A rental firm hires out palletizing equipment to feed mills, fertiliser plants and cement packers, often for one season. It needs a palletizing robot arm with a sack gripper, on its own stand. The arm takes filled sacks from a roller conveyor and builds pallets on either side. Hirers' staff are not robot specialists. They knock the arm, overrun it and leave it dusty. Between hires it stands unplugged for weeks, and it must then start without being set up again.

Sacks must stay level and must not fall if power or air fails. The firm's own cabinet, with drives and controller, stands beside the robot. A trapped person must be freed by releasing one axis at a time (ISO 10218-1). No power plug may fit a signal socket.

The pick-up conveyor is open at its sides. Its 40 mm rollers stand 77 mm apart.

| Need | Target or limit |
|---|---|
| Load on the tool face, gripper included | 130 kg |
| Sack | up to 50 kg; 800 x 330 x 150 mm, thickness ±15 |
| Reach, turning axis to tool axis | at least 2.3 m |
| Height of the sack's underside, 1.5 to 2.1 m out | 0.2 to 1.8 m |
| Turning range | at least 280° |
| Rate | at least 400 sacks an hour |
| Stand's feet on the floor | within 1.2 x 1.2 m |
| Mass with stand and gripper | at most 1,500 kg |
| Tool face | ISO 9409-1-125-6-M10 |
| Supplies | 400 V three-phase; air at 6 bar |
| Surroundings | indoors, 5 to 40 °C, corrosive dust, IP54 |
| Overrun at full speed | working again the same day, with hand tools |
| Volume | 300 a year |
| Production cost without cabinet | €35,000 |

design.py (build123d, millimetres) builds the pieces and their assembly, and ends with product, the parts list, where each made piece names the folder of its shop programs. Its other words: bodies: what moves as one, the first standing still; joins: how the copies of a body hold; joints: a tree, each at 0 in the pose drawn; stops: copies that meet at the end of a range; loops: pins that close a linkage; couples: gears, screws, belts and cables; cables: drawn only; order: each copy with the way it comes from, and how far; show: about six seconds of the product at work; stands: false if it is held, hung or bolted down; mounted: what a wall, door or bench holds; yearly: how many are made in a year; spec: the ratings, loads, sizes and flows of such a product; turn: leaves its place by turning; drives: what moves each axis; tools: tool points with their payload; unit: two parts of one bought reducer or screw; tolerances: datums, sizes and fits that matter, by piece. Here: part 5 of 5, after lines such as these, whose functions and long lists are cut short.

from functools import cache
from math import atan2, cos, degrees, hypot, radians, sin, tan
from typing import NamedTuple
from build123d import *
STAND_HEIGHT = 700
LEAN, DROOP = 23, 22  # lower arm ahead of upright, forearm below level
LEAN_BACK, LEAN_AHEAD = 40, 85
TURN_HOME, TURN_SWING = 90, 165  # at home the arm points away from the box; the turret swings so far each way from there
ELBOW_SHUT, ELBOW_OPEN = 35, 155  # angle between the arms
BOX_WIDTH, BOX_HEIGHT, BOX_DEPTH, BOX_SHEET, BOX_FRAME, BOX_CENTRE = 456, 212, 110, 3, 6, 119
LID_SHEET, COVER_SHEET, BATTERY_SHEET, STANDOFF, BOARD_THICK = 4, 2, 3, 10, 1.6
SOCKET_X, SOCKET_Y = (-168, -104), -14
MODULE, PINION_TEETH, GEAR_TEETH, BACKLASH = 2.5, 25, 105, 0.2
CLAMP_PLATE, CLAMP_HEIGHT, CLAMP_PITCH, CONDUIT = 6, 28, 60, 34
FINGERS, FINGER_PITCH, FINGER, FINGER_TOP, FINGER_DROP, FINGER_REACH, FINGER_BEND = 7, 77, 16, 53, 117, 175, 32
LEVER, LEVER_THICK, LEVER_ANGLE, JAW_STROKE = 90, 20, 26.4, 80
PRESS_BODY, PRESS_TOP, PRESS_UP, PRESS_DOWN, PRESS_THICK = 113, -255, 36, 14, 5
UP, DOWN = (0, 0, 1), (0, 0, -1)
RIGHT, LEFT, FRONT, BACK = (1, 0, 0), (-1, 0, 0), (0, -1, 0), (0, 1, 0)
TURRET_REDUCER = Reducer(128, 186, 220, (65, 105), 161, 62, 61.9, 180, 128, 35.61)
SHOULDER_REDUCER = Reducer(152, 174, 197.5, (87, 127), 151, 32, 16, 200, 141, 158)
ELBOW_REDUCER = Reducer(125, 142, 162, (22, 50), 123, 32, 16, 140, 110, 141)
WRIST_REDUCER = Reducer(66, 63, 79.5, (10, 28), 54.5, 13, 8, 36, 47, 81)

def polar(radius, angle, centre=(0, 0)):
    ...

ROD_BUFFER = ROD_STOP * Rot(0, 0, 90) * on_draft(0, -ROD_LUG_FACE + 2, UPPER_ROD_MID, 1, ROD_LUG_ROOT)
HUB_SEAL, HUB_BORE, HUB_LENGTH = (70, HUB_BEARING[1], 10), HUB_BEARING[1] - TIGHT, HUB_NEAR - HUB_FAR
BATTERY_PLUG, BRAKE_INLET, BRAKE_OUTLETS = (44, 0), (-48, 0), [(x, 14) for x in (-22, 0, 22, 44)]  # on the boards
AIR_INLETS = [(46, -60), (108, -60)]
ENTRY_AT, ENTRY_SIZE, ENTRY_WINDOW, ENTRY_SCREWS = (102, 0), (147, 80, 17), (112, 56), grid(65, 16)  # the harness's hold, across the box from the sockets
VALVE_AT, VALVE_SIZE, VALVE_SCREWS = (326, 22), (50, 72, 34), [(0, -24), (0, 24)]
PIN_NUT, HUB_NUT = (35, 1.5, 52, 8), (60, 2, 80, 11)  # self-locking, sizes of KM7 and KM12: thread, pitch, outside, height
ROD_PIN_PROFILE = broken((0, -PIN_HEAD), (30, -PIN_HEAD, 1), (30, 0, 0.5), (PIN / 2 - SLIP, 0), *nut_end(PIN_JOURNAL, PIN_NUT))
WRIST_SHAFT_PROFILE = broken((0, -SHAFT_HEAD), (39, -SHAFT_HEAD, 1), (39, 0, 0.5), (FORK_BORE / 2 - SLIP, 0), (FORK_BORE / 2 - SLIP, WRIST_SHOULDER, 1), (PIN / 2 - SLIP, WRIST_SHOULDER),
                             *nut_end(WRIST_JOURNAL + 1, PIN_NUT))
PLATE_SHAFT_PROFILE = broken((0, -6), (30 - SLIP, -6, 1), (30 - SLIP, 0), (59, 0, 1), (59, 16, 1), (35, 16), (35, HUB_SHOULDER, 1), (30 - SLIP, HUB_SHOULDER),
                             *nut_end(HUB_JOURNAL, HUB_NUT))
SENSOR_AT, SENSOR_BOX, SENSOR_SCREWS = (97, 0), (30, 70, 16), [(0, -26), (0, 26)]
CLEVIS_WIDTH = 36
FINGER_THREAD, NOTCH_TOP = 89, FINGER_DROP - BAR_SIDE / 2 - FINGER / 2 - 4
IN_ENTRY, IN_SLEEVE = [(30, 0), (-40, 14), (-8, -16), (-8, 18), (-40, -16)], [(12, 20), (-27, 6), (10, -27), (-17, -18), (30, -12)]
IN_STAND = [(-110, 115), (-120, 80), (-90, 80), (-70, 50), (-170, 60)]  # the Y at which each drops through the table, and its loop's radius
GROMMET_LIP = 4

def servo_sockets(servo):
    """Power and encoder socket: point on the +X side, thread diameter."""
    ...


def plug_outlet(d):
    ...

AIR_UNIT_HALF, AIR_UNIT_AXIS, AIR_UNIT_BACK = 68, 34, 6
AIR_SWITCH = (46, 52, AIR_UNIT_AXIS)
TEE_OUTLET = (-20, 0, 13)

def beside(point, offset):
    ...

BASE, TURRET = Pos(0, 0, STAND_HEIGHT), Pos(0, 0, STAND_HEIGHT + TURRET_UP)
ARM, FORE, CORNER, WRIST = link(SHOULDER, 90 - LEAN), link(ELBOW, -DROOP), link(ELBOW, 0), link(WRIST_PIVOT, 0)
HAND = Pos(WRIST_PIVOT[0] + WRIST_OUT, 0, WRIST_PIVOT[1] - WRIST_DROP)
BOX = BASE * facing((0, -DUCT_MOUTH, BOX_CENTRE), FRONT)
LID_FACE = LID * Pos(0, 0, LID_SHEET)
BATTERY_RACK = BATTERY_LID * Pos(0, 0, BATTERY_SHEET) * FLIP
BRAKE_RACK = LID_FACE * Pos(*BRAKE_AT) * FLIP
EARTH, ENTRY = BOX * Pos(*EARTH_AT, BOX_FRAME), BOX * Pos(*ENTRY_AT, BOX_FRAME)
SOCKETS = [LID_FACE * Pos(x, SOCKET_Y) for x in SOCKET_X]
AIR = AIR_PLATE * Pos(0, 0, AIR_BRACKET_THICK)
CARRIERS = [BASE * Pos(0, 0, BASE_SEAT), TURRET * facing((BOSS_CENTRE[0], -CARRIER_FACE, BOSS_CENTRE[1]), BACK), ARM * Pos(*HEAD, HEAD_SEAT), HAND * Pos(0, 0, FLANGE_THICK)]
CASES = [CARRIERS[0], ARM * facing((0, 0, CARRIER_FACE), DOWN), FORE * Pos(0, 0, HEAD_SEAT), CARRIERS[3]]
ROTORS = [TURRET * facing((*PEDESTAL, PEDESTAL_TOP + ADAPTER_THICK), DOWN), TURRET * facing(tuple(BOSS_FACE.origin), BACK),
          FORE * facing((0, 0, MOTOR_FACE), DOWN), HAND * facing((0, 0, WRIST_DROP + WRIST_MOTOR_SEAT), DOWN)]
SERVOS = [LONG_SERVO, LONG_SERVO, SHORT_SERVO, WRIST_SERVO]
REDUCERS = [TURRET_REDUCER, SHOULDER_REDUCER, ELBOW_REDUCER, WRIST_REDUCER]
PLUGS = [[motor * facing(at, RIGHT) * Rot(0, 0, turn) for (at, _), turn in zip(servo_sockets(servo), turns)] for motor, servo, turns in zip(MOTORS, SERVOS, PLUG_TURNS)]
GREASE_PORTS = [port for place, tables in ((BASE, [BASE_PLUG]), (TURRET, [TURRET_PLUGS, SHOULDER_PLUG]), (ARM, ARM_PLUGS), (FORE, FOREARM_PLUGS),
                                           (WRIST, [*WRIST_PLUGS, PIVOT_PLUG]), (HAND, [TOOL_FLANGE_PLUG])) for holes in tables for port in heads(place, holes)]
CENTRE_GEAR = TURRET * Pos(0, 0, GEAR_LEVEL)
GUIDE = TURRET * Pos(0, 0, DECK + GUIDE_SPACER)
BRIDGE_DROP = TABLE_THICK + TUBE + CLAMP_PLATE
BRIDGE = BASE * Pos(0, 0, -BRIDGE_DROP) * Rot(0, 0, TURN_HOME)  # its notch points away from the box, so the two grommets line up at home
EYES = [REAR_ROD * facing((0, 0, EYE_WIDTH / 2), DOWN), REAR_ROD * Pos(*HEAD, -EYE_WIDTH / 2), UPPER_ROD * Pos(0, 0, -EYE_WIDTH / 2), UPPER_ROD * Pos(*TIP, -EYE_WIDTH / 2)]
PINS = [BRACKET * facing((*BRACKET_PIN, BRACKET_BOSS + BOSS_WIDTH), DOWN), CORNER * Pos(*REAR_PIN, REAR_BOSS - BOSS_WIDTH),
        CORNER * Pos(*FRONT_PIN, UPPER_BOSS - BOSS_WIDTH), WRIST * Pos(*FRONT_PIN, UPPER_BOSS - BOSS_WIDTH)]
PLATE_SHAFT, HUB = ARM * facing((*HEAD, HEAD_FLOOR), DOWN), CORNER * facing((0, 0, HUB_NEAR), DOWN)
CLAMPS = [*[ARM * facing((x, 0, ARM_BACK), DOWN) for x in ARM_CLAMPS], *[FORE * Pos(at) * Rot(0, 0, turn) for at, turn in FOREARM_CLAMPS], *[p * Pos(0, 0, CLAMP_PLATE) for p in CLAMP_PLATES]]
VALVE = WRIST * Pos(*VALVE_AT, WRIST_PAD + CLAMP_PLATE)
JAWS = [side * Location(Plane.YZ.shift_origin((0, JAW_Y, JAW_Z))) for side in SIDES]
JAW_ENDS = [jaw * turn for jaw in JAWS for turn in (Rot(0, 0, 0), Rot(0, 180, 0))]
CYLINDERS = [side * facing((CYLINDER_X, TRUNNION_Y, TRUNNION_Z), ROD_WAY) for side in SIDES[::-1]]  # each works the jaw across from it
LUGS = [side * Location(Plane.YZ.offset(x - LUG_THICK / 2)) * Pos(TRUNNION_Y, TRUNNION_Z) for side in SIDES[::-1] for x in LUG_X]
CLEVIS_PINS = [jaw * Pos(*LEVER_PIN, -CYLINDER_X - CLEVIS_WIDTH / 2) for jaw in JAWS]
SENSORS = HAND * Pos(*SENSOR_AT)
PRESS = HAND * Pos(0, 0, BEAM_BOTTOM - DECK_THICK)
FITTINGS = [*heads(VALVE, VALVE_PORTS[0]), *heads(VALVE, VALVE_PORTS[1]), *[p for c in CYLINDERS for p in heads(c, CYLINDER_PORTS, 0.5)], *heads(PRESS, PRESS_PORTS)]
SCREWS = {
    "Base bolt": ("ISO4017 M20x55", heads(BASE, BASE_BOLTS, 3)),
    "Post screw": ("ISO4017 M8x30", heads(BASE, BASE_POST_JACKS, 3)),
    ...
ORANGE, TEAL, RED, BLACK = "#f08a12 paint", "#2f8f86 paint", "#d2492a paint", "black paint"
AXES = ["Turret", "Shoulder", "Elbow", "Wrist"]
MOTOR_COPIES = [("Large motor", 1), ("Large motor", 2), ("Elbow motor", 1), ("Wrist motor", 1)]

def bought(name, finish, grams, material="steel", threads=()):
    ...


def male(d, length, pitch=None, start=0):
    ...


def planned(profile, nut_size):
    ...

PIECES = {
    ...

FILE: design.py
    "Earth lug": bought("ring terminal M6 for 16 mm2", "zinc", 4, "copper"),
    "Beam cap": bought("end cap for profile 30 x 60", "black plastic", 9, "PA6"),
    "Key": bought("parallel key DIN 6885 A 8 x 7 x 20", "steel", 8),
    "Lever key": bought("parallel key DIN 6885 A 8 x 7 x 28", "steel", 12),
    **{name: bought("washer ISO 7094 M8", "zinc steel", 13) for name in ("End washer", "Beam washer", "Post washer")},
}
for painted in ("Deck screw", "Foot cover screw", "Lid screw"):
    PIECES[painted]["finish"] = ORANGE
for black in ("Shoulder carrier screw", "Cap screw", "Pin screw", "Wrist shaft screw"):
    PIECES[black]["finish"] = "blackened steel"
PIECES["Finger"]["threads"] = male(FINGER, FINGER_THREAD, start=FINGER_TOP)
PIECES["Rod pin"]["threads"] = planned(ROD_PIN_PROFILE, PIN_NUT)
PIECES["Wrist shaft"]["threads"] = planned(WRIST_SHAFT_PROFILE, PIN_NUT)
PIECES["Plate shaft"]["threads"] = planned(PLATE_SHAFT_PROFILE, HUB_NUT)


def copies(name, first=None, last=None):
    """Copies first to last of a piece; all of a screw if no number is given."""
    first, last = (1, len(SCREWS[name][1])) if first is None else (first, last or first)
    return [f"{name}-{k}" for k in range(first, last + 1)]


def lot(name, count, k):
    """The k-th lot of so many copies."""
    return copies(name, count * k + 1, count * k + count)


def ones(*names):
    return [f"{name}-1" for name in names]


def carrier_side(k):
    return [f"{AXES[k]} reducer carrier-1", *copies(f"{AXES[k]} main bearing", 1, 2), *copies(f"{AXES[k]} cycloid disc", 1, 2), *copies(f"{AXES[k]} crankshaft", 1, 3)]


def case_side(k):
    return ones(f"{AXES[k]} reducer case", f"{AXES[k]} case seal")


def motor(k, *parts):
    name, number = MOTOR_COPIES[k]
    return [f"{name} {part}-{number}" for part in parts or ("stator", "brake", "encoder")]


def motor_plugs(k):
    return [("Power plug-1", "Power plug-2", "Elbow plug-1", "Wrist plug-1")[k], f"Small plug-{k + 1}"]


def pin_side(k):
    return [f"{name}-{k + 1}" for name in ("Rod pin", "Pin spacer", "Pin bearing inner", "Pin nut")] + lot("Pin screw", 4, k)


def eye_side(k):
    return [f"{name}-{k + 1}" for name in ("Pin bearing outer", "Eye seal", "Eye cap")] + lot("Cap screw", 6, k)


def jaw_side(k):
    return [*[f"{name}-{k + 1}" for name in ("Jaw shaft", "Jaw lever", "Lever key", "Lever screw", "Finger bar", "Side plate")], *lot("Key", 2, k), *lot("Side plate screw", 4, k),
            *[c for name in ("Jaw bearing inner", "Jaw spacer", "Swing arm", "End washer", "Shaft end screw", "Bar bolt") for c in lot(name, 2, k)],
            *lot("Finger", FINGERS, k), *lot("Finger nut", FINGERS, k), *lot("Finger locknut", FINGERS, k)]


BODIES = {
    "base": ["Base-1"],
    "turret": [*ones("Turret", "Sleeve seal", "Gear bearing outer", "Motor adapter", "Stop dog", "Rod bracket", "Large buffer"), *case_side(0), *carrier_side(1), *pin_side(0),
               *ones("Shoulder carrier seal", "Pinion bearing outer", "Harness guide", "Harness grommet"), *copies("Guide spacer", 1, 2), *copies("Guide screw"),
               *motor(0), *motor(1), *motor_plugs(0), *motor_plugs(1), *copies("Motor seal", 1, 2), "Motor seal-4", *copies("Grease plug", 2, 4), *copies("Motor screw", 1, 4),
               "Diamond pin-2", "Diamond pin-4", "Bracket dowel-1", *copies("Dog dowel", 1, 2), *copies("Large buffer screw", 1, 2),
               *[c for name in ("Deck screw", "Turret case screw", "Turret motor screw", "Dog screw", "Bracket screw", "Shoulder carrier screw") for c in copies(name)]],
    "centre gear": [*ones("Centre gear", "Turret input gear", "Gear bearing inner", "Input bearing inner"), *copies("Centre gear screw")],
    "turret rotor": [*motor(0, "rotor"), *ones("Turret pinion", "Pinion screw", "Pinion bearing inner")],
    "shoulder rotor": [*motor(1, "rotor"), *ones("Shoulder input gear", "Input screw")],
    "lower arm": [*ones("Lower arm", "Foot cover", "Plate shaft", "Hub nut", "Elbow carrier seal"), *case_side(1), *carrier_side(2), *copies("Buffer", 1, 2),
                  "Rear buffer-1", *copies("Large buffer screw", 3, 4), *copies("Buffer screw"), "Diamond pin-3", *copies("Grease plug", 5, 6), *copies("Hub bearing inner", 1, 2),
                  *copies("Conduit clamp", 1, 2), *copies("Clamp screw", 1, 4), *[c for name in ("Shoulder case screw", "Foot cover screw", "Elbow carrier screw", "Plate shaft screw") for c in copies(name)]],
    "elbow rotor": [*motor(2, "rotor"), "Elbow input gear-1", "Input screw-2"],
    "forearm": [*ones("Forearm", "Wrist shaft", "Wrist bush", "Pivot spacer", "Fork cap", "Rod buffer"), *case_side(2), *motor(2), *motor_plugs(2), "Motor seal-3", *copies("Motor screw", 5, 8),
                *copies("Pivot bearing inner", 1, 2), "Pin nut-5", *lot("Cap screw", 6, 4), *copies("Grease plug", 7, 8), *copies("Conduit clamp", 3, 4), *copies("Clamp screw", 5, 8),
                *copies("Elbow case screw"), *copies("Wrist shaft screw")],
    "corner plate": [*ones("Corner plate", "Hub seal", "Hub cap", "Clamp plate"), *pin_side(1), *pin_side(2), "Conduit clamp-5", *copies("Hub cap screw"),
                     *copies("Hub bearing outer", 1, 2), *copies("Short clamp screw", 1, 2), *copies("Plate screw", 1, 2)],
    "rear rod": ["Rear rod-1", *eye_side(0), *eye_side(1)],
    "upper rod": ["Upper rod-1", *eye_side(2), *eye_side(3)],
    "wrist": [*ones("Wrist housing", "Wrist motor seal", "Valve plate", "Valve island"), *case_side(3), *motor(3), *motor_plugs(3), *pin_side(3), *copies("Pivot bearing outer", 1, 2),
              *copies("Tongue seal", 1, 2), *copies("Grease plug", 9, 11), "Clamp plate-2", "Conduit clamp-6", *copies("Short clamp screw", 3, 4), *copies("Plate screw", 3, 6),
              *copies("Air fitting", 1, 6), *[c for name in ("Wrist case screw", "Wrist motor screw", "Valve screw") for c in copies(name)]],
    "wrist rotor": [*motor(3, "rotor"), *ones("Wrist input gear", "Wrist input screw")],
    "hand": [*ones("Tool flange", "Gripper mount", "Tool dowel", "Press mount", "Press cylinder", "Wrist carrier seal", "Sensor box"), *carrier_side(3), *copies("Gripper beam", 1, 2), *copies("Cross plate", 1, 2),
             *[c for name in ("Beam cap", "Bearing block", "Jaw bearing outer", "Trunnion lug", "Trunnion bush") for c in copies(name, 1, 4)], *copies("Air fitting", 9, 10), *copies("Beam washer", 1, 12),
             "Flange dowel-1", "Grease plug-12", *copies("Beam sleeve", 1, 10), *copies("Locating sleeve", 1, 2), *copies("Slot nut", 1, 2), *copies("Slot screw"),
             *[c for name in ("Flange screw", "Tool screw", "Frame bolt", "Beam bolt", "Block screw", "Lug screw", "Press screw", "Sensor box screw") for c in copies(name)]],
    "far jaw": jaw_side(0), "near jaw": jaw_side(1),
    "far barrel": ["Jaw cylinder-1", *copies("Air tee", 1, 2)], "near barrel": ["Jaw cylinder-2", *copies("Air fitting", 7, 8)],
    "far piston": ones("Jaw piston", "Clevis pin", "Clevis clip"), "near piston": ["Jaw piston-2", "Clevis pin-2", "Clevis clip-2"],
    "press": [*ones("Press slide", "Press plate"), *copies("Press plate screw")],
}

RAIL_LEGS = {"Long rail": [(1, 2), (4, 3)], "Short rail": [(1, 4), (2, 3)]}
JOINS = [
    *[[f"Stand leg-{k}", other, "weld"] for k in range(1, 5) for other in (f"Stand foot-{k}", "Stand top-1")],  # MAG fillets
    *[[f"{rail}-{k + 1}", f"Stand leg-{leg}", "weld"] for rail, pairs in RAIL_LEGS.items() for k in range(4) for leg in pairs[k % 2]],
    *[[f"{rail}-{k}", "Stand top-1", "weld"] for rail in RAIL_LEGS for k in (3, 4)],
    ["Air bracket-1", "Stand leg-3", "weld"],
    *[["Harness bridge-1", rail, "weld"] for rail in copies("Short rail", 3, 4)],  # MAG fillets of 4 round each lap
    *[["Box hood-1", other, "weld"] for other in ones("Box floor", "Rear frame", "Front frame")],  # TIG, tight all round
    *[["Box floor-1", other, "weld"] for other in ones("Rear frame", "Front frame")],
    *[[f"Standoff-{k}", "Battery cover-1" if k < 5 else "Box lid-1", "press"] for k in range(1, 9)],  # self-clinching; their heads are left off
    *[[pin, "Stand top-1", "press"] for pin in ones("Base dowel", "Base diamond pin")],
    ["Diamond pin-1", "Base-1", "press"],
    *[[pin, "Turret-1", "press"] for pin in (*copies("Dog dowel", 1, 2), "Bracket dowel-1", "Diamond pin-2", "Diamond pin-4")],
    ["Diamond pin-3", "Lower arm-1", "press"], ["Flange dowel-1", "Tool flange-1", "press"],
    ["Cable sleeve-1", "Base-1", "press"], ["Tool dowel-1", "Gripper mount-1", "press"], ["Pinion bearing inner-1", "Turret pinion-1", "press"],
    # Dowels (m6) and lip seals hold by the oversize with which they are sold; they are drawn at their nominal size
    ["Sleeve seal-1", "Turret-1", "press"], ["Gear bearing inner-1", "Centre gear-1", "press"], ["Hub seal-1", "Corner plate-1", "press"],
    *[[f"Eye seal-{k}", "Rear rod-1" if k < 3 else "Upper rod-1", "press"] for k in range(1, 5)],
    *[[f"{name}-{k}", "Wrist housing-1", "press"] for name in ("Tongue seal", "Pivot bearing outer") for k in (1, 2)],
    *[[f"Hub bearing outer-{k}", "Corner plate-1", "press"] for k in (1, 2)], ["Wrist bush-1", "Forearm-1", "press"],
    *[[f"Jaw bearing outer-{k}", f"Bearing block-{k}", "press"] for k in range(1, 5)],
    *[[f"Trunnion bush-{k}", f"Trunnion lug-{k}", "press"] for k in range(1, 5)],
    *[[f"Beam cap-{k}", f"Gripper beam-{(k + 1) // 2}", "press"] for k in range(1, 5)],
]


def point(place, at=(0, 0, 0)):
    return [round(v, 3) for v in Plane(place).from_local_coords(at)]


def way(place, direction=UP):
    return [round(v, 6) for v in Plane(place).from_local_coords(direction) - place.position]


def hinge(name, on, moves, place, axis=None, **more):
    return {"name": name, "type": "hinge", "on": on, "moves": moves, "at": point(place), "axis": list(axis or way(place)), **more}


ELBOW_ANGLE = 90 + LEAN - DROOP
JOINTS = [
    hinge("turn", "base", "turret", CARRIERS[0], range=[TURN_HOME - TURN_SWING, TURN_HOME + TURN_SWING]),
    # The controller also limits shoulder and elbow together: the forearm stays between 20 above and 105 below level.
    # At 22 above, the forearm's buffer meets the upper rod, so the wrist's parallelogram can't reach its dead point at 37.
    # Each range is given with the other joint at a place from which all of it lies within those limits
    hinge("shoulder", "turret", "lower arm", CARRIERS[1] * Pos(0, 0, SHOULDER_REDUCER.length / 2), BACK, range=[-LEAN_BACK - LEAN, LEAN_AHEAD - LEAN], after={"elbow": 21}),
    hinge("elbow", "lower arm", "forearm", CARRIERS[2] * Pos(0, 0, ELBOW_REDUCER.length / 2), BACK, range=[ELBOW_ANGLE - ELBOW_OPEN, ELBOW_ANGLE - ELBOW_SHUT], after={"shoulder": 25}),
    hinge("wrist pivot", "forearm", "wrist", WRIST, BACK),
    hinge("flange", "wrist", "hand", CARRIERS[3], range=[-360, 360]),
    hinge("corner", "lower arm", "corner plate", HUB * Pos(0, 0, HUB_LENGTH / 2), BACK),
    hinge("rear rod", "turret", "rear rod", EYES[0] * Pos(0, 0, 28), BACK),
    hinge("upper rod", "corner plate", "upper rod", EYES[2] * Pos(0, 0, 28), BACK),
    hinge("centre gear", "turret", "centre gear", CENTRE_GEAR),
    hinge("turret rotor", "turret", "turret rotor", ROTORS[0], UP),
    hinge("shoulder rotor", "turret", "shoulder rotor", ROTORS[1], BACK),
    hinge("elbow rotor", "forearm", "elbow rotor", ROTORS[2], BACK),
    hinge("wrist rotor", "wrist", "wrist rotor", ROTORS[3], UP),
    *[joint for side, jaw, cylinder in zip(("far", "near"), JAWS, CYLINDERS) for joint in (
        hinge(f"{side} jaw", "hand", f"{side} jaw", jaw),
        hinge(f"{side} trunnion", "hand", f"{side} barrel", cylinder, RIGHT),
        {"name": f"{side} stroke", "type": "slide", "on": f"{side} barrel", "moves": f"{side} piston", "at": point(cylinder), "axis": way(cylinder), "range": [-JAW_STROKE, 0]})],
    {"name": "press", "type": "slide", "on": "hand", "moves": "press", "at": point(PRESS, (0, 0, -60)), "axis": [0, 0, -1], "range": [-PRESS_UP, PRESS_DOWN]},
]


def put(names, direction=None, travel=None):
    names = [names] if isinstance(names, str) else names
    return {"put": names, **({"from": list(direction), "travel": travel} if direction else {})}


def fasten(name, first=None, last=None):
    """Screws go in along their own axis."""
    size, places = SCREWS[name]
    return put(copies(name, first, last), way(places[(first or 1) - 1]), int(size.split("x")[1]) + 2)


def aside(name, steps, direction, travel):
    return [{"group": name, "steps": steps}, put("@" + name, direction, travel)]


def reducer_group(k):
    sleeve = ones("Turret input gear", "Input bearing inner", "Input bearing outer") * (k == 0)
    return [put(carrier_side(k) + ones(f"{AXES[k]} reducer case") + sleeve), put(f"{AXES[k]} case seal-1", way(CASES[k]), REDUCERS[k].length),
            put(f"{AXES[k]} carrier seal-1", way(CARRIERS[k], DOWN), 6)]


def plugged(first, last=None):
    return [put(f"Grease plug-{k}", way(GREASE_PORTS[k - 1]), 40) for k in range(first, (last or first) + 1)]


def buffered(copy, screw_name, first):
    return [put(copy, way(SCREWS[screw_name][1][first - 1]), 18), fasten(screw_name, first, first + 1)]

def motor_steps(k, seal, gear_screw, number, screw_name, first):
    """A motor gets its gear on the bench, goes in along its shaft onto its seal, and is screwed down and plugged."""
    out, unit = way(ROTORS[k], DOWN), motor(k) + motor(k, "rotor")
    steps = [put(unit), put(f"{AXES[k]} input gear-1", way(ROTORS[k]), 60)]
    if k == 0:
        steps = [put("Motor adapter-1"), put("Motor seal-1", UP, 6), put(unit, UP, 60),
                 *aside("pinion", [put("Turret pinion-1"), put(ones("Pinion bearing inner", "Pinion bearing outer"), UP, 115)], DOWN, 60)]
    return [put(seal, out, 6), *aside(f"{AXES[k]} motor", [*steps, fasten(gear_screw, number)], out, 210), fasten(screw_name, first, first + 3),
            *[put(c, way(p), 10) for c, p in zip(motor_plugs(k), PLUGS[k])]]


def rod_steps(rod, ends, direction):
    steps = [put(f"{rod}-1")]
    for k in ends:
        steps += [put(f"Eye seal-{k + 1}", way(EYES[k], DOWN), 12), put([f"Pin bearing inner-{k + 1}", f"Pin bearing outer-{k + 1}"], way(EYES[k]), 45), put(f"Pin spacer-{k + 1}", way(EYES[k], DOWN), 16)]
    steps = aside(rod, steps, direction, 250)
    for k in ends:
        steps += [put(f"Rod pin-{k + 1}", way(PINS[k], DOWN), 175), fasten("Pin screw", 4 * k + 1, 4 * k + 4), put(f"Pin nut-{k + 1}", way(EYES[k]), 14),
                  put(f"Eye cap-{k + 1}", way(EYES[k]), 16), fasten("Cap screw", 6 * k + 1, 6 * k + 6)]
    return steps


def jaw_steps(k):
    n, out = k + 1, way(JAWS[k], RIGHT)
    steps = [put(f"Jaw shaft-{n}"), put(f"Lever key-{n}", out, 10), put(f"Jaw lever-{n}", way(JAWS[k], DOWN), 175), fasten("Lever screw", n)]
    for e, key in ((2 * k + 1, 2 * k + 2), (2 * k + 2, 2 * k + 1)):
        along = way(JAW_ENDS[e - 1])
        steps += aside(f"block {e}", [put(f"Bearing block-{e}"), put([f"Jaw bearing inner-{e}", f"Jaw bearing outer-{e}"], way(JAW_ENDS[e - 1], DOWN), 15)], along, 70)
        steps += [put(f"Jaw spacer-{e}", along, 55), put(f"Key-{key}", out, 10), put(f"Swing arm-{e}", along, 28), put(f"End washer-{e}", along, 6), fasten("Shaft end screw", e)]
    fingers = [put(f"Finger bar-{n}"), put(f"Side plate-{n}", DOWN, 10), fasten("Side plate screw", 4 * k + 1, 4 * k + 4)]
    for f in range(FINGERS * k + 1, FINGERS * n + 1):
        fingers += aside(f"finger {f}", [put(f"Finger-{f}"), put(f"Finger nut-{f}", UP, 90)], DOWN, 150)
    fingers.append(put(lot("Finger locknut", FINGERS, k), UP, 42))
    return [*steps, *aside(f"finger bar {n}", fingers, DOWN, 80), fasten("Bar bolt", 2 * k + 1, 2 * k + 2), put(f"Cross plate-{n}", out, 140), fasten("Block screw", 4 * k + 1, 4 * k + 4)]


def cylinder_steps(k):
    n = k + 1
    steps = [put([f"Jaw cylinder-{n}", f"Jaw piston-{n}"]), put(copies("Air fitting", 7, 8) if k else copies("Air tee", 1, 2), way(FITTINGS[6 + 2 * k]), 10)]
    for e, side in ((2 * k + 1, LEFT), (2 * k + 2, RIGHT)):
        steps += aside(f"lug {e}", [put(f"Trunnion lug-{e}"), put(f"Trunnion bush-{e}", way(LUGS[e - 1]), 12)], way(CYLINDERS[k], side), 14)
    return [*aside(f"cylinder {n}", steps, UP, 90), fasten("Lug screw", 4 * k + 1, 4 * k + 4)]


ORDER = [
    put("Stand top-1"), put(copies("Stand leg", 1, 4), DOWN, 20),
    *[put(copies(rail, a, a + 1), DOWN, 700) for a in (3, 1) for rail in RAIL_LEGS], put(copies("Stand foot", 1, 4), DOWN, 20),
    put("Harness bridge-1", DOWN, 20), put("Air bracket-1", RIGHT, 10), put(ones("Base dowel", "Base diamond pin"), UP, 25), put("Air unit-1", RIGHT, 10),
    {"put": copies("Air unit screw"), "path": [[100, 0, 0], [0, -300, 0]]},
    *aside("base", [
        put("Base-1"), put("Cable sleeve-1", UP, 130), put(copies("Stop post", 1, 2), UP, 50),
        put(copies("Post washer", 1, 2), DOWN, 10), fasten("Post screw"), put("Diamond pin-1", UP, 15), *plugged(1),
        *aside("turret", [
            *reducer_group(0), put("Centre gear-1", UP, 20), fasten("Centre gear screw"), put(ones("Gear bearing inner", "Gear bearing outer"), UP, 20),
            put("Turret-1", UP, 100), fasten("Deck screw"), fasten("Turret case screw"), put("Sleeve seal-1", UP, 16),
            put("Stop dog-1", DOWN, 10), put(copies("Dog dowel", 1, 2), DOWN, 45), fasten("Dog screw")], UP, 230),
        fasten("Turret carrier screw")], UP, 50),
    put(copies("Base washer", 1, 8), UP, 10), fasten("Base bolt"), *plugged(2, 4),
    put(["Bracket dowel-1", "Diamond pin-4"], UP, 15), put("Rod bracket-1", UP, 20), fasten("Bracket screw"),
    *buffered("Large buffer-1", "Large buffer screw", 1), put("Diamond pin-2", BACK, 15),
    *aside("shoulder reducer", reducer_group(1), BACK, 100), fasten("Shoulder carrier screw"),
    *aside("lower arm", [put("Lower arm-1"), *buffered("Rear buffer-1", "Large buffer screw", 3), *buffered("Buffer-1", "Buffer screw", 1), *buffered("Buffer-2", "Buffer screw", 3),
                         *plugged(5, 6), put("Diamond pin-3", FRONT, 15)], BACK, 150),
    fasten("Shoulder case screw"), put("Foot cover-1", BACK, 10), fasten("Foot cover screw"),
    *aside("forearm", [*reducer_group(2), put("Forearm-1", FRONT, 130), fasten("Elbow case screw"), *plugged(7, 8), put("Rod buffer-1", way(FORE * ROD_BUFFER), 18)], FRONT, 120),
    fasten("Elbow carrier screw"), put("Plate shaft-1", BACK, 100), fasten("Plate shaft screw"),
    *aside("corner plate", [put("Corner plate-1"), put(ones("Hub bearing inner", "Hub bearing outer"), FRONT, 40), put("Hub seal-1", FRONT, 14),
                            put(["Hub bearing inner-2", "Hub bearing outer-2"], BACK, 32)], BACK, 150),
    put("Hub nut-1", BACK, 16), put("Hub cap-1", BACK, 20), fasten("Hub cap screw"),
    *aside("wrist", [
        put("Wrist housing-1"), put(["Pivot bearing inner-1", "Pivot bearing outer-1"], FRONT, 30), put("Pivot spacer-1", BACK, 80),
        put(["Pivot bearing inner-2", "Pivot bearing outer-2"], BACK, 30),
        put("Tongue seal-1", FRONT, 10), put("Tongue seal-2", BACK, 10), *aside("wrist reducer", reducer_group(3), DOWN, 50), fasten("Wrist case screw"),
        *aside("tool flange", [put("Tool flange-1"), put("Flange dowel-1", UP, 14)], DOWN, 14), fasten("Flange screw"),
        *motor_steps(3, "Wrist motor seal-1", "Wrist input screw", 1, "Wrist motor screw", 1), *plugged(9, 12)], RIGHT, 150),
    put("Wrist shaft-1", FRONT, 185), fasten("Wrist shaft screw"), put("Wrist bush-1", BACK, 60), put("Pin nut-5", BACK, 14), put("Fork cap-1", BACK, 16), fasten("Cap screw", 25, 30),
    *rod_steps("Rear rod", (0, 1), LEFT), *rod_steps("Upper rod", (2, 3), UP),
    *motor_steps(0, "Motor seal-4", "Pinion screw", 1, "Turret motor screw", 1),
    *motor_steps(1, "Motor seal-2", "Input screw", 1, "Motor screw", 1),
    *motor_steps(2, "Motor seal-3", "Input screw", 2, "Motor screw", 5),
    put(copies("Guide spacer", 1, 2), UP, 10), *aside("guide", [put("Harness guide-1"), put("Harness grommet-1", UP, 15)], UP, 20), fasten("Guide screw"),
    put("Harness grommet-2", UP, 15),
    put("Nameplate-1", RIGHT, 10), fasten("Nameplate screw"),
    *aside("box", [put("Box hood-1"), put("Rear frame-1", BACK, 10), put("Front frame-1", FRONT, 10), put("Box floor-1", DOWN, 20)], FRONT, 20),
    fasten("Box screw"), put("Earth lug-1", FRONT, 10), put("Toothed washer-1", FRONT, 10), fasten("Earth screw"), put("Cable entry-1", FRONT, 10), fasten("Entry screw"),
    put("Side gasket-1", RIGHT, 10), put("Side cover-1", RIGHT, 10), fasten("Side cover screw"), put("Lid gasket-1", FRONT, 10),
    *aside("lid", [put("Box lid-1"), put(copies("Standoff", 5, 8), FRONT, 12), put("Brake board-1", BACK, 10), fasten("Board screw", 5, 8),
                   put(copies("Air inlet", 1, 2), FRONT, 25), put(copies("Inlet nut", 1, 2), BACK, 22), put(copies("Harness socket", 1, 2), FRONT, 20), fasten("Socket screw"),
                   put("Blanking gasket-1", FRONT, 10), put("Blanking plate-1", FRONT, 10), fasten("Cover screw", 5, 8)], FRONT, 30),
    fasten("Lid screw"), put(copies("Harness plug", 1, 2), FRONT, 30), put("Battery gasket-1", FRONT, 10),
    *aside("battery cover", [put("Battery cover-1"), put(copies("Standoff", 1, 4), FRONT, 12), put("Battery board-1", BACK, 10), fasten("Board screw", 1, 4)], FRONT, 40),
    fasten("Cover screw", 1, 4),
    *aside("mount", [put("Gripper mount-1"), put("Tool dowel-1", UP, 14)], DOWN, 14), fasten("Tool screw"),
    *aside("gripper", [
        *jaw_steps(0), *aside("near jaw", jaw_steps(1), FRONT, 100), *cylinder_steps(0), *cylinder_steps(1),
        *[step for k, pin in enumerate(CLEVIS_PINS) for step in (put(f"Clevis pin-{k + 1}", way(pin, DOWN), 45), put(f"Clevis clip-{k + 1}", UP, 25))],
        put(copies("Gripper beam", 1, 2), UP, 80), put("Slot nut-1", BACK, 300), put("Slot nut-2", FRONT, 300),
        put(copies("Beam sleeve", 1, 8), UP, 65), put(copies("Beam washer", 1, 8), UP, 10), fasten("Beam bolt"),
        put(["Beam cap-1", "Beam cap-3"], FRONT, 14), put(["Beam cap-2", "Beam cap-4"], BACK, 14),
        {"group": "press", "steps": [put(ones("Press cylinder", "Press slide")), put("Press mount-1", UP, 10), fasten("Press screw"), put(copies("Air fitting", 9, 10), LEFT, 10),
                                     put("Press plate-1", DOWN, 10), fasten("Press plate screw")]},
        {"put": ["@press"], "path": [[0, 0, -10], [500, 0, 0]]}, fasten("Slot screw"),
        put(copies("Beam sleeve", 9, 10) + copies("Locating sleeve", 1, 2), UP, 70)], DOWN, 60),
    put(copies("Beam washer", 9, 12), UP, 10), fasten("Frame bolt"), put("Sensor box-1", RIGHT, 40), fasten("Sensor box screw"),
    put(copies("Conduit clamp", 1, 2), BACK, 10), fasten("Clamp screw", 1, 4), put(copies("Conduit clamp", 3, 4), FRONT, 10), fasten("Clamp screw", 5, 8),
    put("Clamp plate-1", BACK, 10), fasten("Plate screw", 1, 2), put("Conduit clamp-5", BACK, 10), fasten("Short clamp screw", 1, 2),
    put(["Clamp plate-2", "Valve plate-1"], FRONT, 10), fasten("Plate screw", 3, 6), put(["Conduit clamp-6", "Valve island-1"], FRONT, 10), fasten("Short clamp screw", 3, 4), fasten("Valve screw"),
    put(copies("Air fitting", 1, 2), UP, 10), put(copies("Air fitting", 3, 6), FRONT, 10),
]

FRAMES = {"base": BASE, "turret": TURRET, "lower arm": ARM, "corner plate": CORNER, "forearm": FORE, "wrist": WRIST, "hand": HAND}
WRAP, SHEATH, HOSE = "#8f9195 plastic", "black rubber", "#d8222e plastic"
COIL_AT, COIL_TOP = (368, 100), -14  # on the wrist; its spare 630 mm or more wind round the flange's neck in a whole turn each way
HOSE_COIL, LEAD_COIL = (38, 34, 15), (20, 24, 26)  # radius, pitch, quarter turns
SUPPLY_LOOP = [(-4, -700, 50), (-10, -735, -80), (0, -670, -200), (50, -530, -295), (130, -360, -380), (190, -100, -490), (200, 230, -665)]  # from the plugs, down and under the stand
BRAKE_WAYS = [[(58, -12, 72), (-38, 30, 89), (-125, 32, 80)], [(76, -17, 72), (-38, 36, 85), (-125, 29, 76)],
              [(70, -9, 76), (-31, 27, 95), (-145, 23, 78)], [(112, -20, 71), (-39, 24, 90), (-122, 21, 85)]]  # across the box


def via(body, *points):
    """Points of a cable in a link's own coordinates; three more numbers give its heading there."""
    return [[body, point(FRAMES[body], p[:3]), way(FRAMES[body], p[3:]) if p[3:] else None] for p in points]


def port(body, place, at, heading):
    return [[body, point(place, at), way(place, heading)]]


def clamped(body, k, heading=RIGHT):
    return port(body, CLAMPS[k], (0, 0, CLAMP_HEIGHT), heading)


def to_plug(body, axis, k):
    return port(body, PLUGS[axis][k], plug_outlet(servo_sockets(SERVOS[axis])[k][1]), LEFT)


def from_socket(k, y, x=0):
    return port("base", SOCKETS[k], (x, y, -14), DOWN)


def to_socket(k, x, y):
    return port("base", SOCKETS[k], (x, y, -14), UP)


def fitting(body, k, heading=DOWN):
    return port(body, FITTINGS[k], (0, 0, 20), heading)


def in_box(*points):
    return [["base", point(BOX, p), None] for p in points]


def into_conduit(x, y):
    return port("base", ENTRY, (IN_ENTRY[0][0] + x, IN_ENTRY[0][1] + y, ENTRY_SIZE[2]), DOWN)


def in_grommet(body, place, k):
    return [p for z in (-GROMMET_LIP, CLAMP_PLATE + GROMMET_LIP) for p in port(body, place, (*IN_SLEEVE[k], z), UP)]


def through_base(k):
    """From the box a lead drops through the table and loops up into the bridge's grommet; this stretch lies still.
    It twists only on its straight run up axis 1, to the grommet above the deck. Leads and slit conduit are torsion grade, for 360 degrees a metre each way."""
    entry = [p for z in (ENTRY_SIZE[2], -BOX_FRAME) for p in port("base", ENTRY, (*IN_ENTRY[k], z), DOWN)]
    (x, z), (y, radius) = beside((ENTRY_AT[0], BOX_CENTRE + ENTRY_AT[1]), IN_ENTRY[k]), IN_STAND[k]
    hold = Vector(*IN_SLEEVE[k], -BRIDGE_DROP - GROMMET_LIP).rotate(Axis.Z, TURN_HOME)
    out = Vector(x - hold.X, y - hold.Y).normalized() * radius
    loop = via("base", (x, y - z, z, *BACK), (x, y, 0, *DOWN), (*(hold + 2 * out), *DOWN), (*(hold + out + Vector(DOWN) * radius), *-out))
    # Each lead is gripped untwisted at home, with slack to wind round the others (the conduit 5 mm, the cables 9); the slack isn't drawn
    return entry + loop + in_grommet("base", BRIDGE, k) + in_grommet("turret", GUIDE, k)


def from_conduit(y, z):
    return port("wrist", CLAMPS[5], (18, y, CLAMP_HEIGHT + z), RIGHT)


def coiled(coil, k=0):
    """The spiral lead, or the k-th of the four hoses that are wound into one spring round it."""
    radius, pitch, quarters = coil
    points = []
    for step in range(1, quarters + 1):
        (x, z), (dx, dz) = polar(radius, 90 - 90 * step, COIL_AT), polar(1, -90 * step)
        points.append((x, COIL_TOP - pitch * (step + k) / 4, z, dx, -pitch / radians(360) / radius, dz))
    return via("wrist", *points)


def from_tee(k):
    return port("far barrel", FITTINGS[k], TEE_OUTLET, LEFT)


def from_sensors(y):
    return port("hand", SENSORS, (SENSOR_BOX[0] / 2, y, SENSOR_BOX[2] / 2), RIGHT)


def cable(d, finish, *stretches):
    """Where no heading is given, the cable runs on the circle through its neighbours."""
    through = [p for stretch in stretches for p in stretch]
    for before, here, after in zip(through, through[1:], through[2:]):
        a, b = Vector(here[1]) - Vector(before[1]), Vector(after[1]) - Vector(here[1])
        here[2] = here[2] or a * (b.length / a.length) + b * (a.length / b.length)
    return {"d": d, "finish": finish, "through": [[body, at, [round(v, 4) for v in Vector(heading).normalized()]] for body, at, heading in through]}


# Electrics. The cabinet (3 x 400 V, 16 kVA; isolator, safety relay, contactors, four servo drives with overload trip, 24 V 10 A supply) stands apart.
# Its stop buttons and gate switch drop the contactors and the brakes' supply, so the drives lose power and the springs brake every axis.
# Each drive works its own brake; a hold-to-run button for each axis, in the cabinet, releases that one brake with the drives off.
# Rail               source               load
# 400 V, 4 x U V W   drives               14 / 21 / 15 / 4 A rated, 35 / 53 / 38 / 10 A for 3 s; by socket 1 (70 A a pole) to plugs of 70 / 70 / 50 / 28 A; 16 mm2 earth on the base
# 24 V brakes        cabinet, 3.5 A       with a control line from each drive, by socket 1 to the brake board: a relay, a fuse, a suppressor and a lamp for each
# 24 V gripper       cabinet, 0.5 A       by socket 2: three valve coils on outputs, six reed switches on inputs by the sensor box
# 5 V encoders       each drive, 0.15 A   by socket 2, with each winding's thermal protector; 3.6 V from the battery board keeps their count
# Air, 6 bar         air unit, hose 10    by inlet 1 and the conduit to the valve island; inlet 2 is spare. The jaws' valve stays where it is when power fails.
# 24 V air switch    cabinet, 0.1 A       on an input, by its own lead: under 5 bar the controller stops the arm
# Turret and shoulder motor each have a power cable (4 x 4 and 4 x 6, + 2 x 1 mm2 for the brake) and an encoder cable (4 pairs) of their own.
# In the box each lead crosses from its socket to the entry in a loop, so that the lid comes 200 mm clear with its wiring on.
# The conduit holds those of elbow (4 x 2.5 + 2 x 1) and wrist (4 x 1 + 2 x 0.5), the gripper's cable (12 x 0.25) and the air; the green-yellow cores earth the motors.
CABLES = [
    *[cable(24, SHEATH, port("base", SOCKETS[k], (0, 0, 116), UP),
            via("base", *[(x + aside, y, z) for aside, y, z in SUPPLY_LOOP], (x + 200, 640, 12 - STAND_HEIGHT, *BACK))) for k, x in enumerate(SOCKET_X)],
    cable(10, HOSE, port("base", LID_FACE, (AIR_INLETS[0][0] - 22, AIR_INLETS[0][1], 25), LEFT),
          via("base", (-30, -525, 85), (-80, -590, 160), (-165, -610, 210), (-235, -650, 140), (-255, -680, -20), (-255, -670, -170), (-235, -560, -262), (-205, -390, -245),
              (-200, -240, -165), (-260, -150, -170), (-308, -175, -240)), port("base", AIR, (AIR_UNIT_HALF + 10, 0, AIR_UNIT_AXIS), LEFT)),
    cable(10, HOSE, port("base", AIR, (-AIR_UNIT_HALF - 10, 0, AIR_UNIT_AXIS), LEFT),
          via("base", (-310, -510, -320), (-330, -560, -520), (-450, -640, -680), (-750, -700, 5 - STAND_HEIGHT, *LEFT))),  # from the works' air main
    cable(5, SHEATH, port("base", AIR, AIR_SWITCH, BACK), via("base", (-300, -250, -165), (-270, -150, -230), (-230, 20, -520), (-200, 260, -680), (-200, 640, 2.5 - STAND_HEIGHT, *BACK))),
    cable(CONDUIT, WRAP, through_base(0),
          via("turret", (60, 120, 252), (180, 272, 206), (360, 332, 142, 1, 0.05, 0.1)), via("lower arm", (292, -44, -300)), clamped("lower arm", 0), clamped("lower arm", 1),
          via("lower arm", (887, -18, -306)), via("corner plate", (156, 126, -320)), clamped("corner plate", 4, LEFT), via("corner plate", (-10, 500, -275), (-45, 660, -110)),
          via("forearm", (-100, 480, 85), (60, 246, 102)), clamped("forearm", 2), via("forearm", (320, -6, 92)), clamped("forearm", 3),
          via("forearm", (700, 0, 98), (860, -76, 122)), clamped("wrist", 5), from_conduit(0, 0)),
    cable(14, SHEATH, from_socket(0, 28), in_box((-115, 67, 33), (-57, 90, 58), (21, 53, 86)), through_base(1),
          via("turret", (-37, -48, 184), (-70, -132, 156), (-202, -142, 150), (-287, -58, 188)), to_plug("turret", 0, 0)),
    cable(16, SHEATH, from_socket(0, 10), in_box((-98, -41, 27), (41, -47, 87), (48, -44, 86)), through_base(2),
          via("turret", (46, -74, 200), (128, -168, 166), (200, -213, 196)), to_plug("turret", 1, 0)),
    cable(8, WRAP, from_socket(1, 30), in_box((-76, 47, 56), (18, 74, 48), (76, 40, 63)), through_base(3),
          via("turret", (-42, -90, 240), (-105, -116, 380), (-160, -116, 500), (-225, -100, 552)), to_plug("turret", 0, 1)),
    cable(8, SHEATH, from_socket(1, 16), in_box((-82, 11, 47), (-37, 46, 45), (36, -8, 62)), through_base(4),
          via("turret", (62, -45, 176), (170, -260, 180), (255, -390, 235)), to_plug("turret", 1, 1)),
    cable(12, SHEATH, from_socket(0, -8), in_box((-132, -32, 25), (-25, 15, 41), (99, 9, 69)), into_conduit(-6, 6)),  # elbow motor
    cable(10, SHEATH, from_socket(0, -22), in_box((-113, -49, 49), (-21, -70, 34), (112, -22, 62)), into_conduit(-6, -7)),  # wrist motor
    cable(12, SHEATH, from_socket(1, -4), in_box((-76, 3, 52), (11, 58, 70), (101, 35, 80)), into_conduit(6, 6)),  # their encoders and the gripper's cable, bundled
    cable(10, HOSE, port("base", LID_FACE, (*AIR_INLETS[0], -22), DOWN), in_box((80, -69, 47), (182, -90, 27), (200, -44, 61), (165, -13, 64)), into_conduit(6, -7)),
    cable(7, "#7fae2a rubber", from_socket(0, 38, -10), in_box((-167, 69, 64), (-100, 96, 96), (-85, 50, 14), (-143, 60, 21)), port("base", EARTH, (0, 24, 4.5), FRONT)),
    cable(8, SHEATH, from_socket(0, -34), in_box((-80, -44, 60), (-12, -31, 53)), port("base", BRAKE_RACK, (*BRAKE_INLET, STANDOFF + BOARD_THICK + 10), DOWN)),
    # Each brake's pair and the battery's pairs join their motors' cables behind the sockets
    *[cable(4, SHEATH, port("base", BRAKE_RACK, (*outlet, STANDOFF + BOARD_THICK + 10), UP), in_box(*way_back), to_socket(0, 12, pin))
      for outlet, way_back, pin in zip(BRAKE_OUTLETS, BRAKE_WAYS, (38, 20, 1, -15))],
    cable(5, SHEATH, port("base", BATTERY_RACK, (*BATTERY_PLUG, STANDOFF + BOARD_THICK + 7), UP), in_box((99, 49, 70), (-55, 8, 73)), to_socket(1, 10, 6)),
    cable(12, "#8a3a1c rubber", via("forearm", (60, 246, 110, 0.5, -0.5, 0.7), (108, 176, 178)), to_plug("forearm", 2, 0)),
    cable(8, SHEATH, port("forearm", CLAMPS[2], (-60, -14, CLAMP_HEIGHT), (0.3, -1, 0.6)), via("forearm", (80, 122, 200), (76, 105, 315)), to_plug("forearm", 2, 1)),
    cable(10, SHEATH, from_conduit(8, -6), via("wrist", (152, 27, 122)), to_plug("wrist", 3, 0)),
    cable(8, SHEATH, from_conduit(8, 6), via("wrist", (160, 45, 132), (173, 135, 112)), to_plug("wrist", 3, 1)),
    cable(6, WRAP, from_conduit(-8, -6), via("wrist", (200, 12, 116)), port("wrist", VALVE, (-VALVE_SIZE[0] / 2, 10, 17), RIGHT)),
    # The air hose forks in the conduit's mouth to both supply ports
    cable(8, WRAP, from_conduit(0, 10), via("wrist", (202, 56, 138), (284, 112, 116)), fitting("wrist", 0)),
    cable(8, HOSE, from_conduit(-8, 6), via("wrist", (215, 42, 150), (308, 114, 128)), fitting("wrist", 1)),
    cable(8, HOSE, fitting("wrist", 2, UP), via("wrist", (396, 2, 180)), coiled(HOSE_COIL, 0), via("hand", (86, -152, 42), (8, -260, 64)), fitting("far barrel", 6)),  # jaws shut
    cable(8, HOSE, fitting("wrist", 3, UP), via("wrist", (366, 2, 194)), coiled(HOSE_COIL, 1), via("hand", (74, -140, 36), (6, -142, 58)), fitting("far barrel", 7)),  # jaws open
    cable(8, HOSE, fitting("wrist", 4, UP), via("wrist", (364, -16, 186)), coiled(HOSE_COIL, 2),
          via("hand", (70, -136, 23), (-20, -110, 24), (-130, -60, 20), (-175, -18, -70), (-150, 0, -125)), fitting("hand", 10)),  # press down
    cable(8, HOSE, fitting("wrist", 5, UP), via("wrist", (382, -18, 186)), coiled(HOSE_COIL, 3),
          via("hand", (66, -136, 12), (-14, -94, 15), (-135, -45, 10), (-194, -3, -90), (-162, 0, -170)), fitting("hand", 11)),  # press up
    cable(8, HOSE, from_tee(6), via("hand", (80, -282, 4), (126, -200, -8), (124, 0, -14), (126, 200, 4), (82, 284, 56)), fitting("near barrel", 8)),
    cable(8, HOSE, from_tee(7), via("hand", (90, -140, 0), (133, -80, -10), (134, 70, -4), (88, 138, 52)), fitting("near barrel", 9)),
    cable(5, SHEATH, port("wrist", VALVE, (VALVE_SIZE[0] / 2, -12, 26), RIGHT), coiled(LEAD_COIL), via("hand", (108, -64, 11)),
          port("hand", SENSORS, (0, -SENSOR_BOX[1] / 2, 10), BACK)),  # the reed switches' signals, by the island's terminal
    cable(4, SHEATH, from_sensors(-14), via("hand", (136, -50, 2), (100, -172, -2), (42, -234, -32)), port("far barrel", CYLINDERS[0], (-34, 0, -40), RIGHT)),
    cable(4, SHEATH, from_sensors(14), via("hand", (136, 52, 8), (86, 204, 12)), port("near barrel", CYLINDERS[1], (0, 34, -40), FRONT)),
    cable(4, SHEATH, from_sensors(0), via("hand", (146, 0, -24), (124, 0, -118)), port("hand", PRESS, (60, 0, -60), LEFT)),
]

JAWS_SHUT, JAWS_OPEN = {"far stroke": 0, "near stroke": 0}, {"far stroke": -JAW_STROKE, "near stroke": -JAW_STROKE}
product = {
    "name": "Four-axis palletizing robot with sack gripper",
    "yearly": 300,
    "pieces": PIECES,
    "bodies": BODIES,
    "joins": JOINS,
    "joints": JOINTS,
    "loops": [{"between": ["rear rod", "corner plate"], "at": point(EYES[1], (0, 0, 28)), "axis": list(BACK)},
              {"between": ["upper rod", "wrist"], "at": point(EYES[3], (0, 0, 28)), "axis": list(BACK)},
              *[{"between": [f"{side} piston", f"{side} jaw"], "at": point(pin, (0, 0, CLEVIS_WIDTH / 2)), "axis": list(RIGHT)} for side, pin in zip(("far", "near"), CLEVIS_PINS)]],
    # The reducers' crankshafts and discs ride with their carriers, and their teeth aren't drawn
    "couples": [{"follows": "centre gear", "drive": "turn", "ratio": -TURRET_REDUCER.ratio, "between": ["Turret input gear-1", "Turret crankshaft-1"], "unit": True},
                {"follows": "turret rotor", "drive": "centre gear", "ratio": -GEAR_TEETH / PINION_TEETH, "between": ["Turret pinion-1", "Centre gear-1"]},
                {"follows": "shoulder rotor", "drive": "shoulder", "ratio": -SHOULDER_REDUCER.ratio, "between": ["Shoulder input gear-1", "Shoulder crankshaft-1"], "unit": True},
                {"follows": "elbow rotor", "drive": "elbow", "ratio": -ELBOW_REDUCER.ratio, "between": ["Elbow input gear-1", "Elbow crankshaft-1"], "unit": True},
                {"follows": "wrist rotor", "drive": "flange", "ratio": WRIST_REDUCER.ratio, "between": ["Wrist input gear-1", "Wrist crankshaft-1"], "unit": True}],
    "stops": [*[{"joint": f"{side} stroke", "at": end, "between": [f"Jaw piston-{k}", f"Jaw cylinder-{k}"]} for k, side in ((1, "far"), (2, "near")) for end in (-JAW_STROKE, 0)],
              *[{"joint": "press", "at": end, "between": ones("Press slide", "Press cylinder")} for end in (-PRESS_UP, PRESS_DOWN)]],
    # Each rating is the lesser of the reducer's and of motor torque x ratio x 0.8; the drives limit the current to the peaks given, which the reducers bear.
    # The cylinders work at 6 bar: rated is their pull, peak their push. The push shuts each jaw with 150 N m.
    "drives": [{"joint": "turn", "by": motor(0, "stator", "rotor"), "rated": 3136, "peak": 7840, "speed": 120, "brake": True},
               {"joint": "shoulder", "by": motor(1, "stator", "rotor"), "rated": 6060, "peak": 12250, "speed": 100, "brake": True},
               {"joint": "elbow", "by": motor(2, "stator", "rotor"), "rated": 3136, "peak": 7840, "speed": 110, "brake": True},
               {"joint": "flange", "by": motor(3, "stator", "rotor"), "rated": 385, "peak": 1000, "speed": 220, "brake": True},
               *[{"joint": f"{side} stroke", "by": [f"Jaw cylinder-{k}", f"Jaw piston-{k}"], "rated": 1680, "peak": 1870, "speed": 300} for k, side in ((1, "far"), (2, "near"))],
               {"joint": "press", "by": ones("Press cylinder", "Press slide"), "rated": 630, "peak": 750, "speed": 250}],
    "tools": [{"on": "Tool flange-1", "at": point(HAND), "payload_kg": 130}],
    "cables": CABLES,
    "order": ORDER,
    # Both dowels share the stop's blow, so their holes are drilled and reamed with the dog screwed to its turret; the two are marked as a pair.
    "tolerances": {"together": [["Turret", "Stop dog"]]},
    "show": [{"move": {"shoulder": 22, "elbow": 2, "flange": 90}, "seconds": 1.2},
             {"move": {**JAWS_OPEN, "press": PRESS_DOWN}, "seconds": 0.5},
             {"move": {"shoulder": -8, "elbow": 4, "press": -PRESS_UP}, "seconds": 0.8},
             {"move": {"turn": 90, "shoulder": 8, "elbow": 36, "flange": 0}, "seconds": 1.4},
             {"move": {**JAWS_SHUT, "press": 0}, "seconds": 0.5},
             {"move": {"turn": 0, "shoulder": 0, "elbow": 0}, "seconds": 1.6}],
    "stands": False,
    "mounted": copies("Stand foot", 1, 4),  # by two M16 floor anchors each
    "spec": {"grams": 1102000, "volts": 400, "mates": [["Tool flange-1", "PCD 125"]]},
}
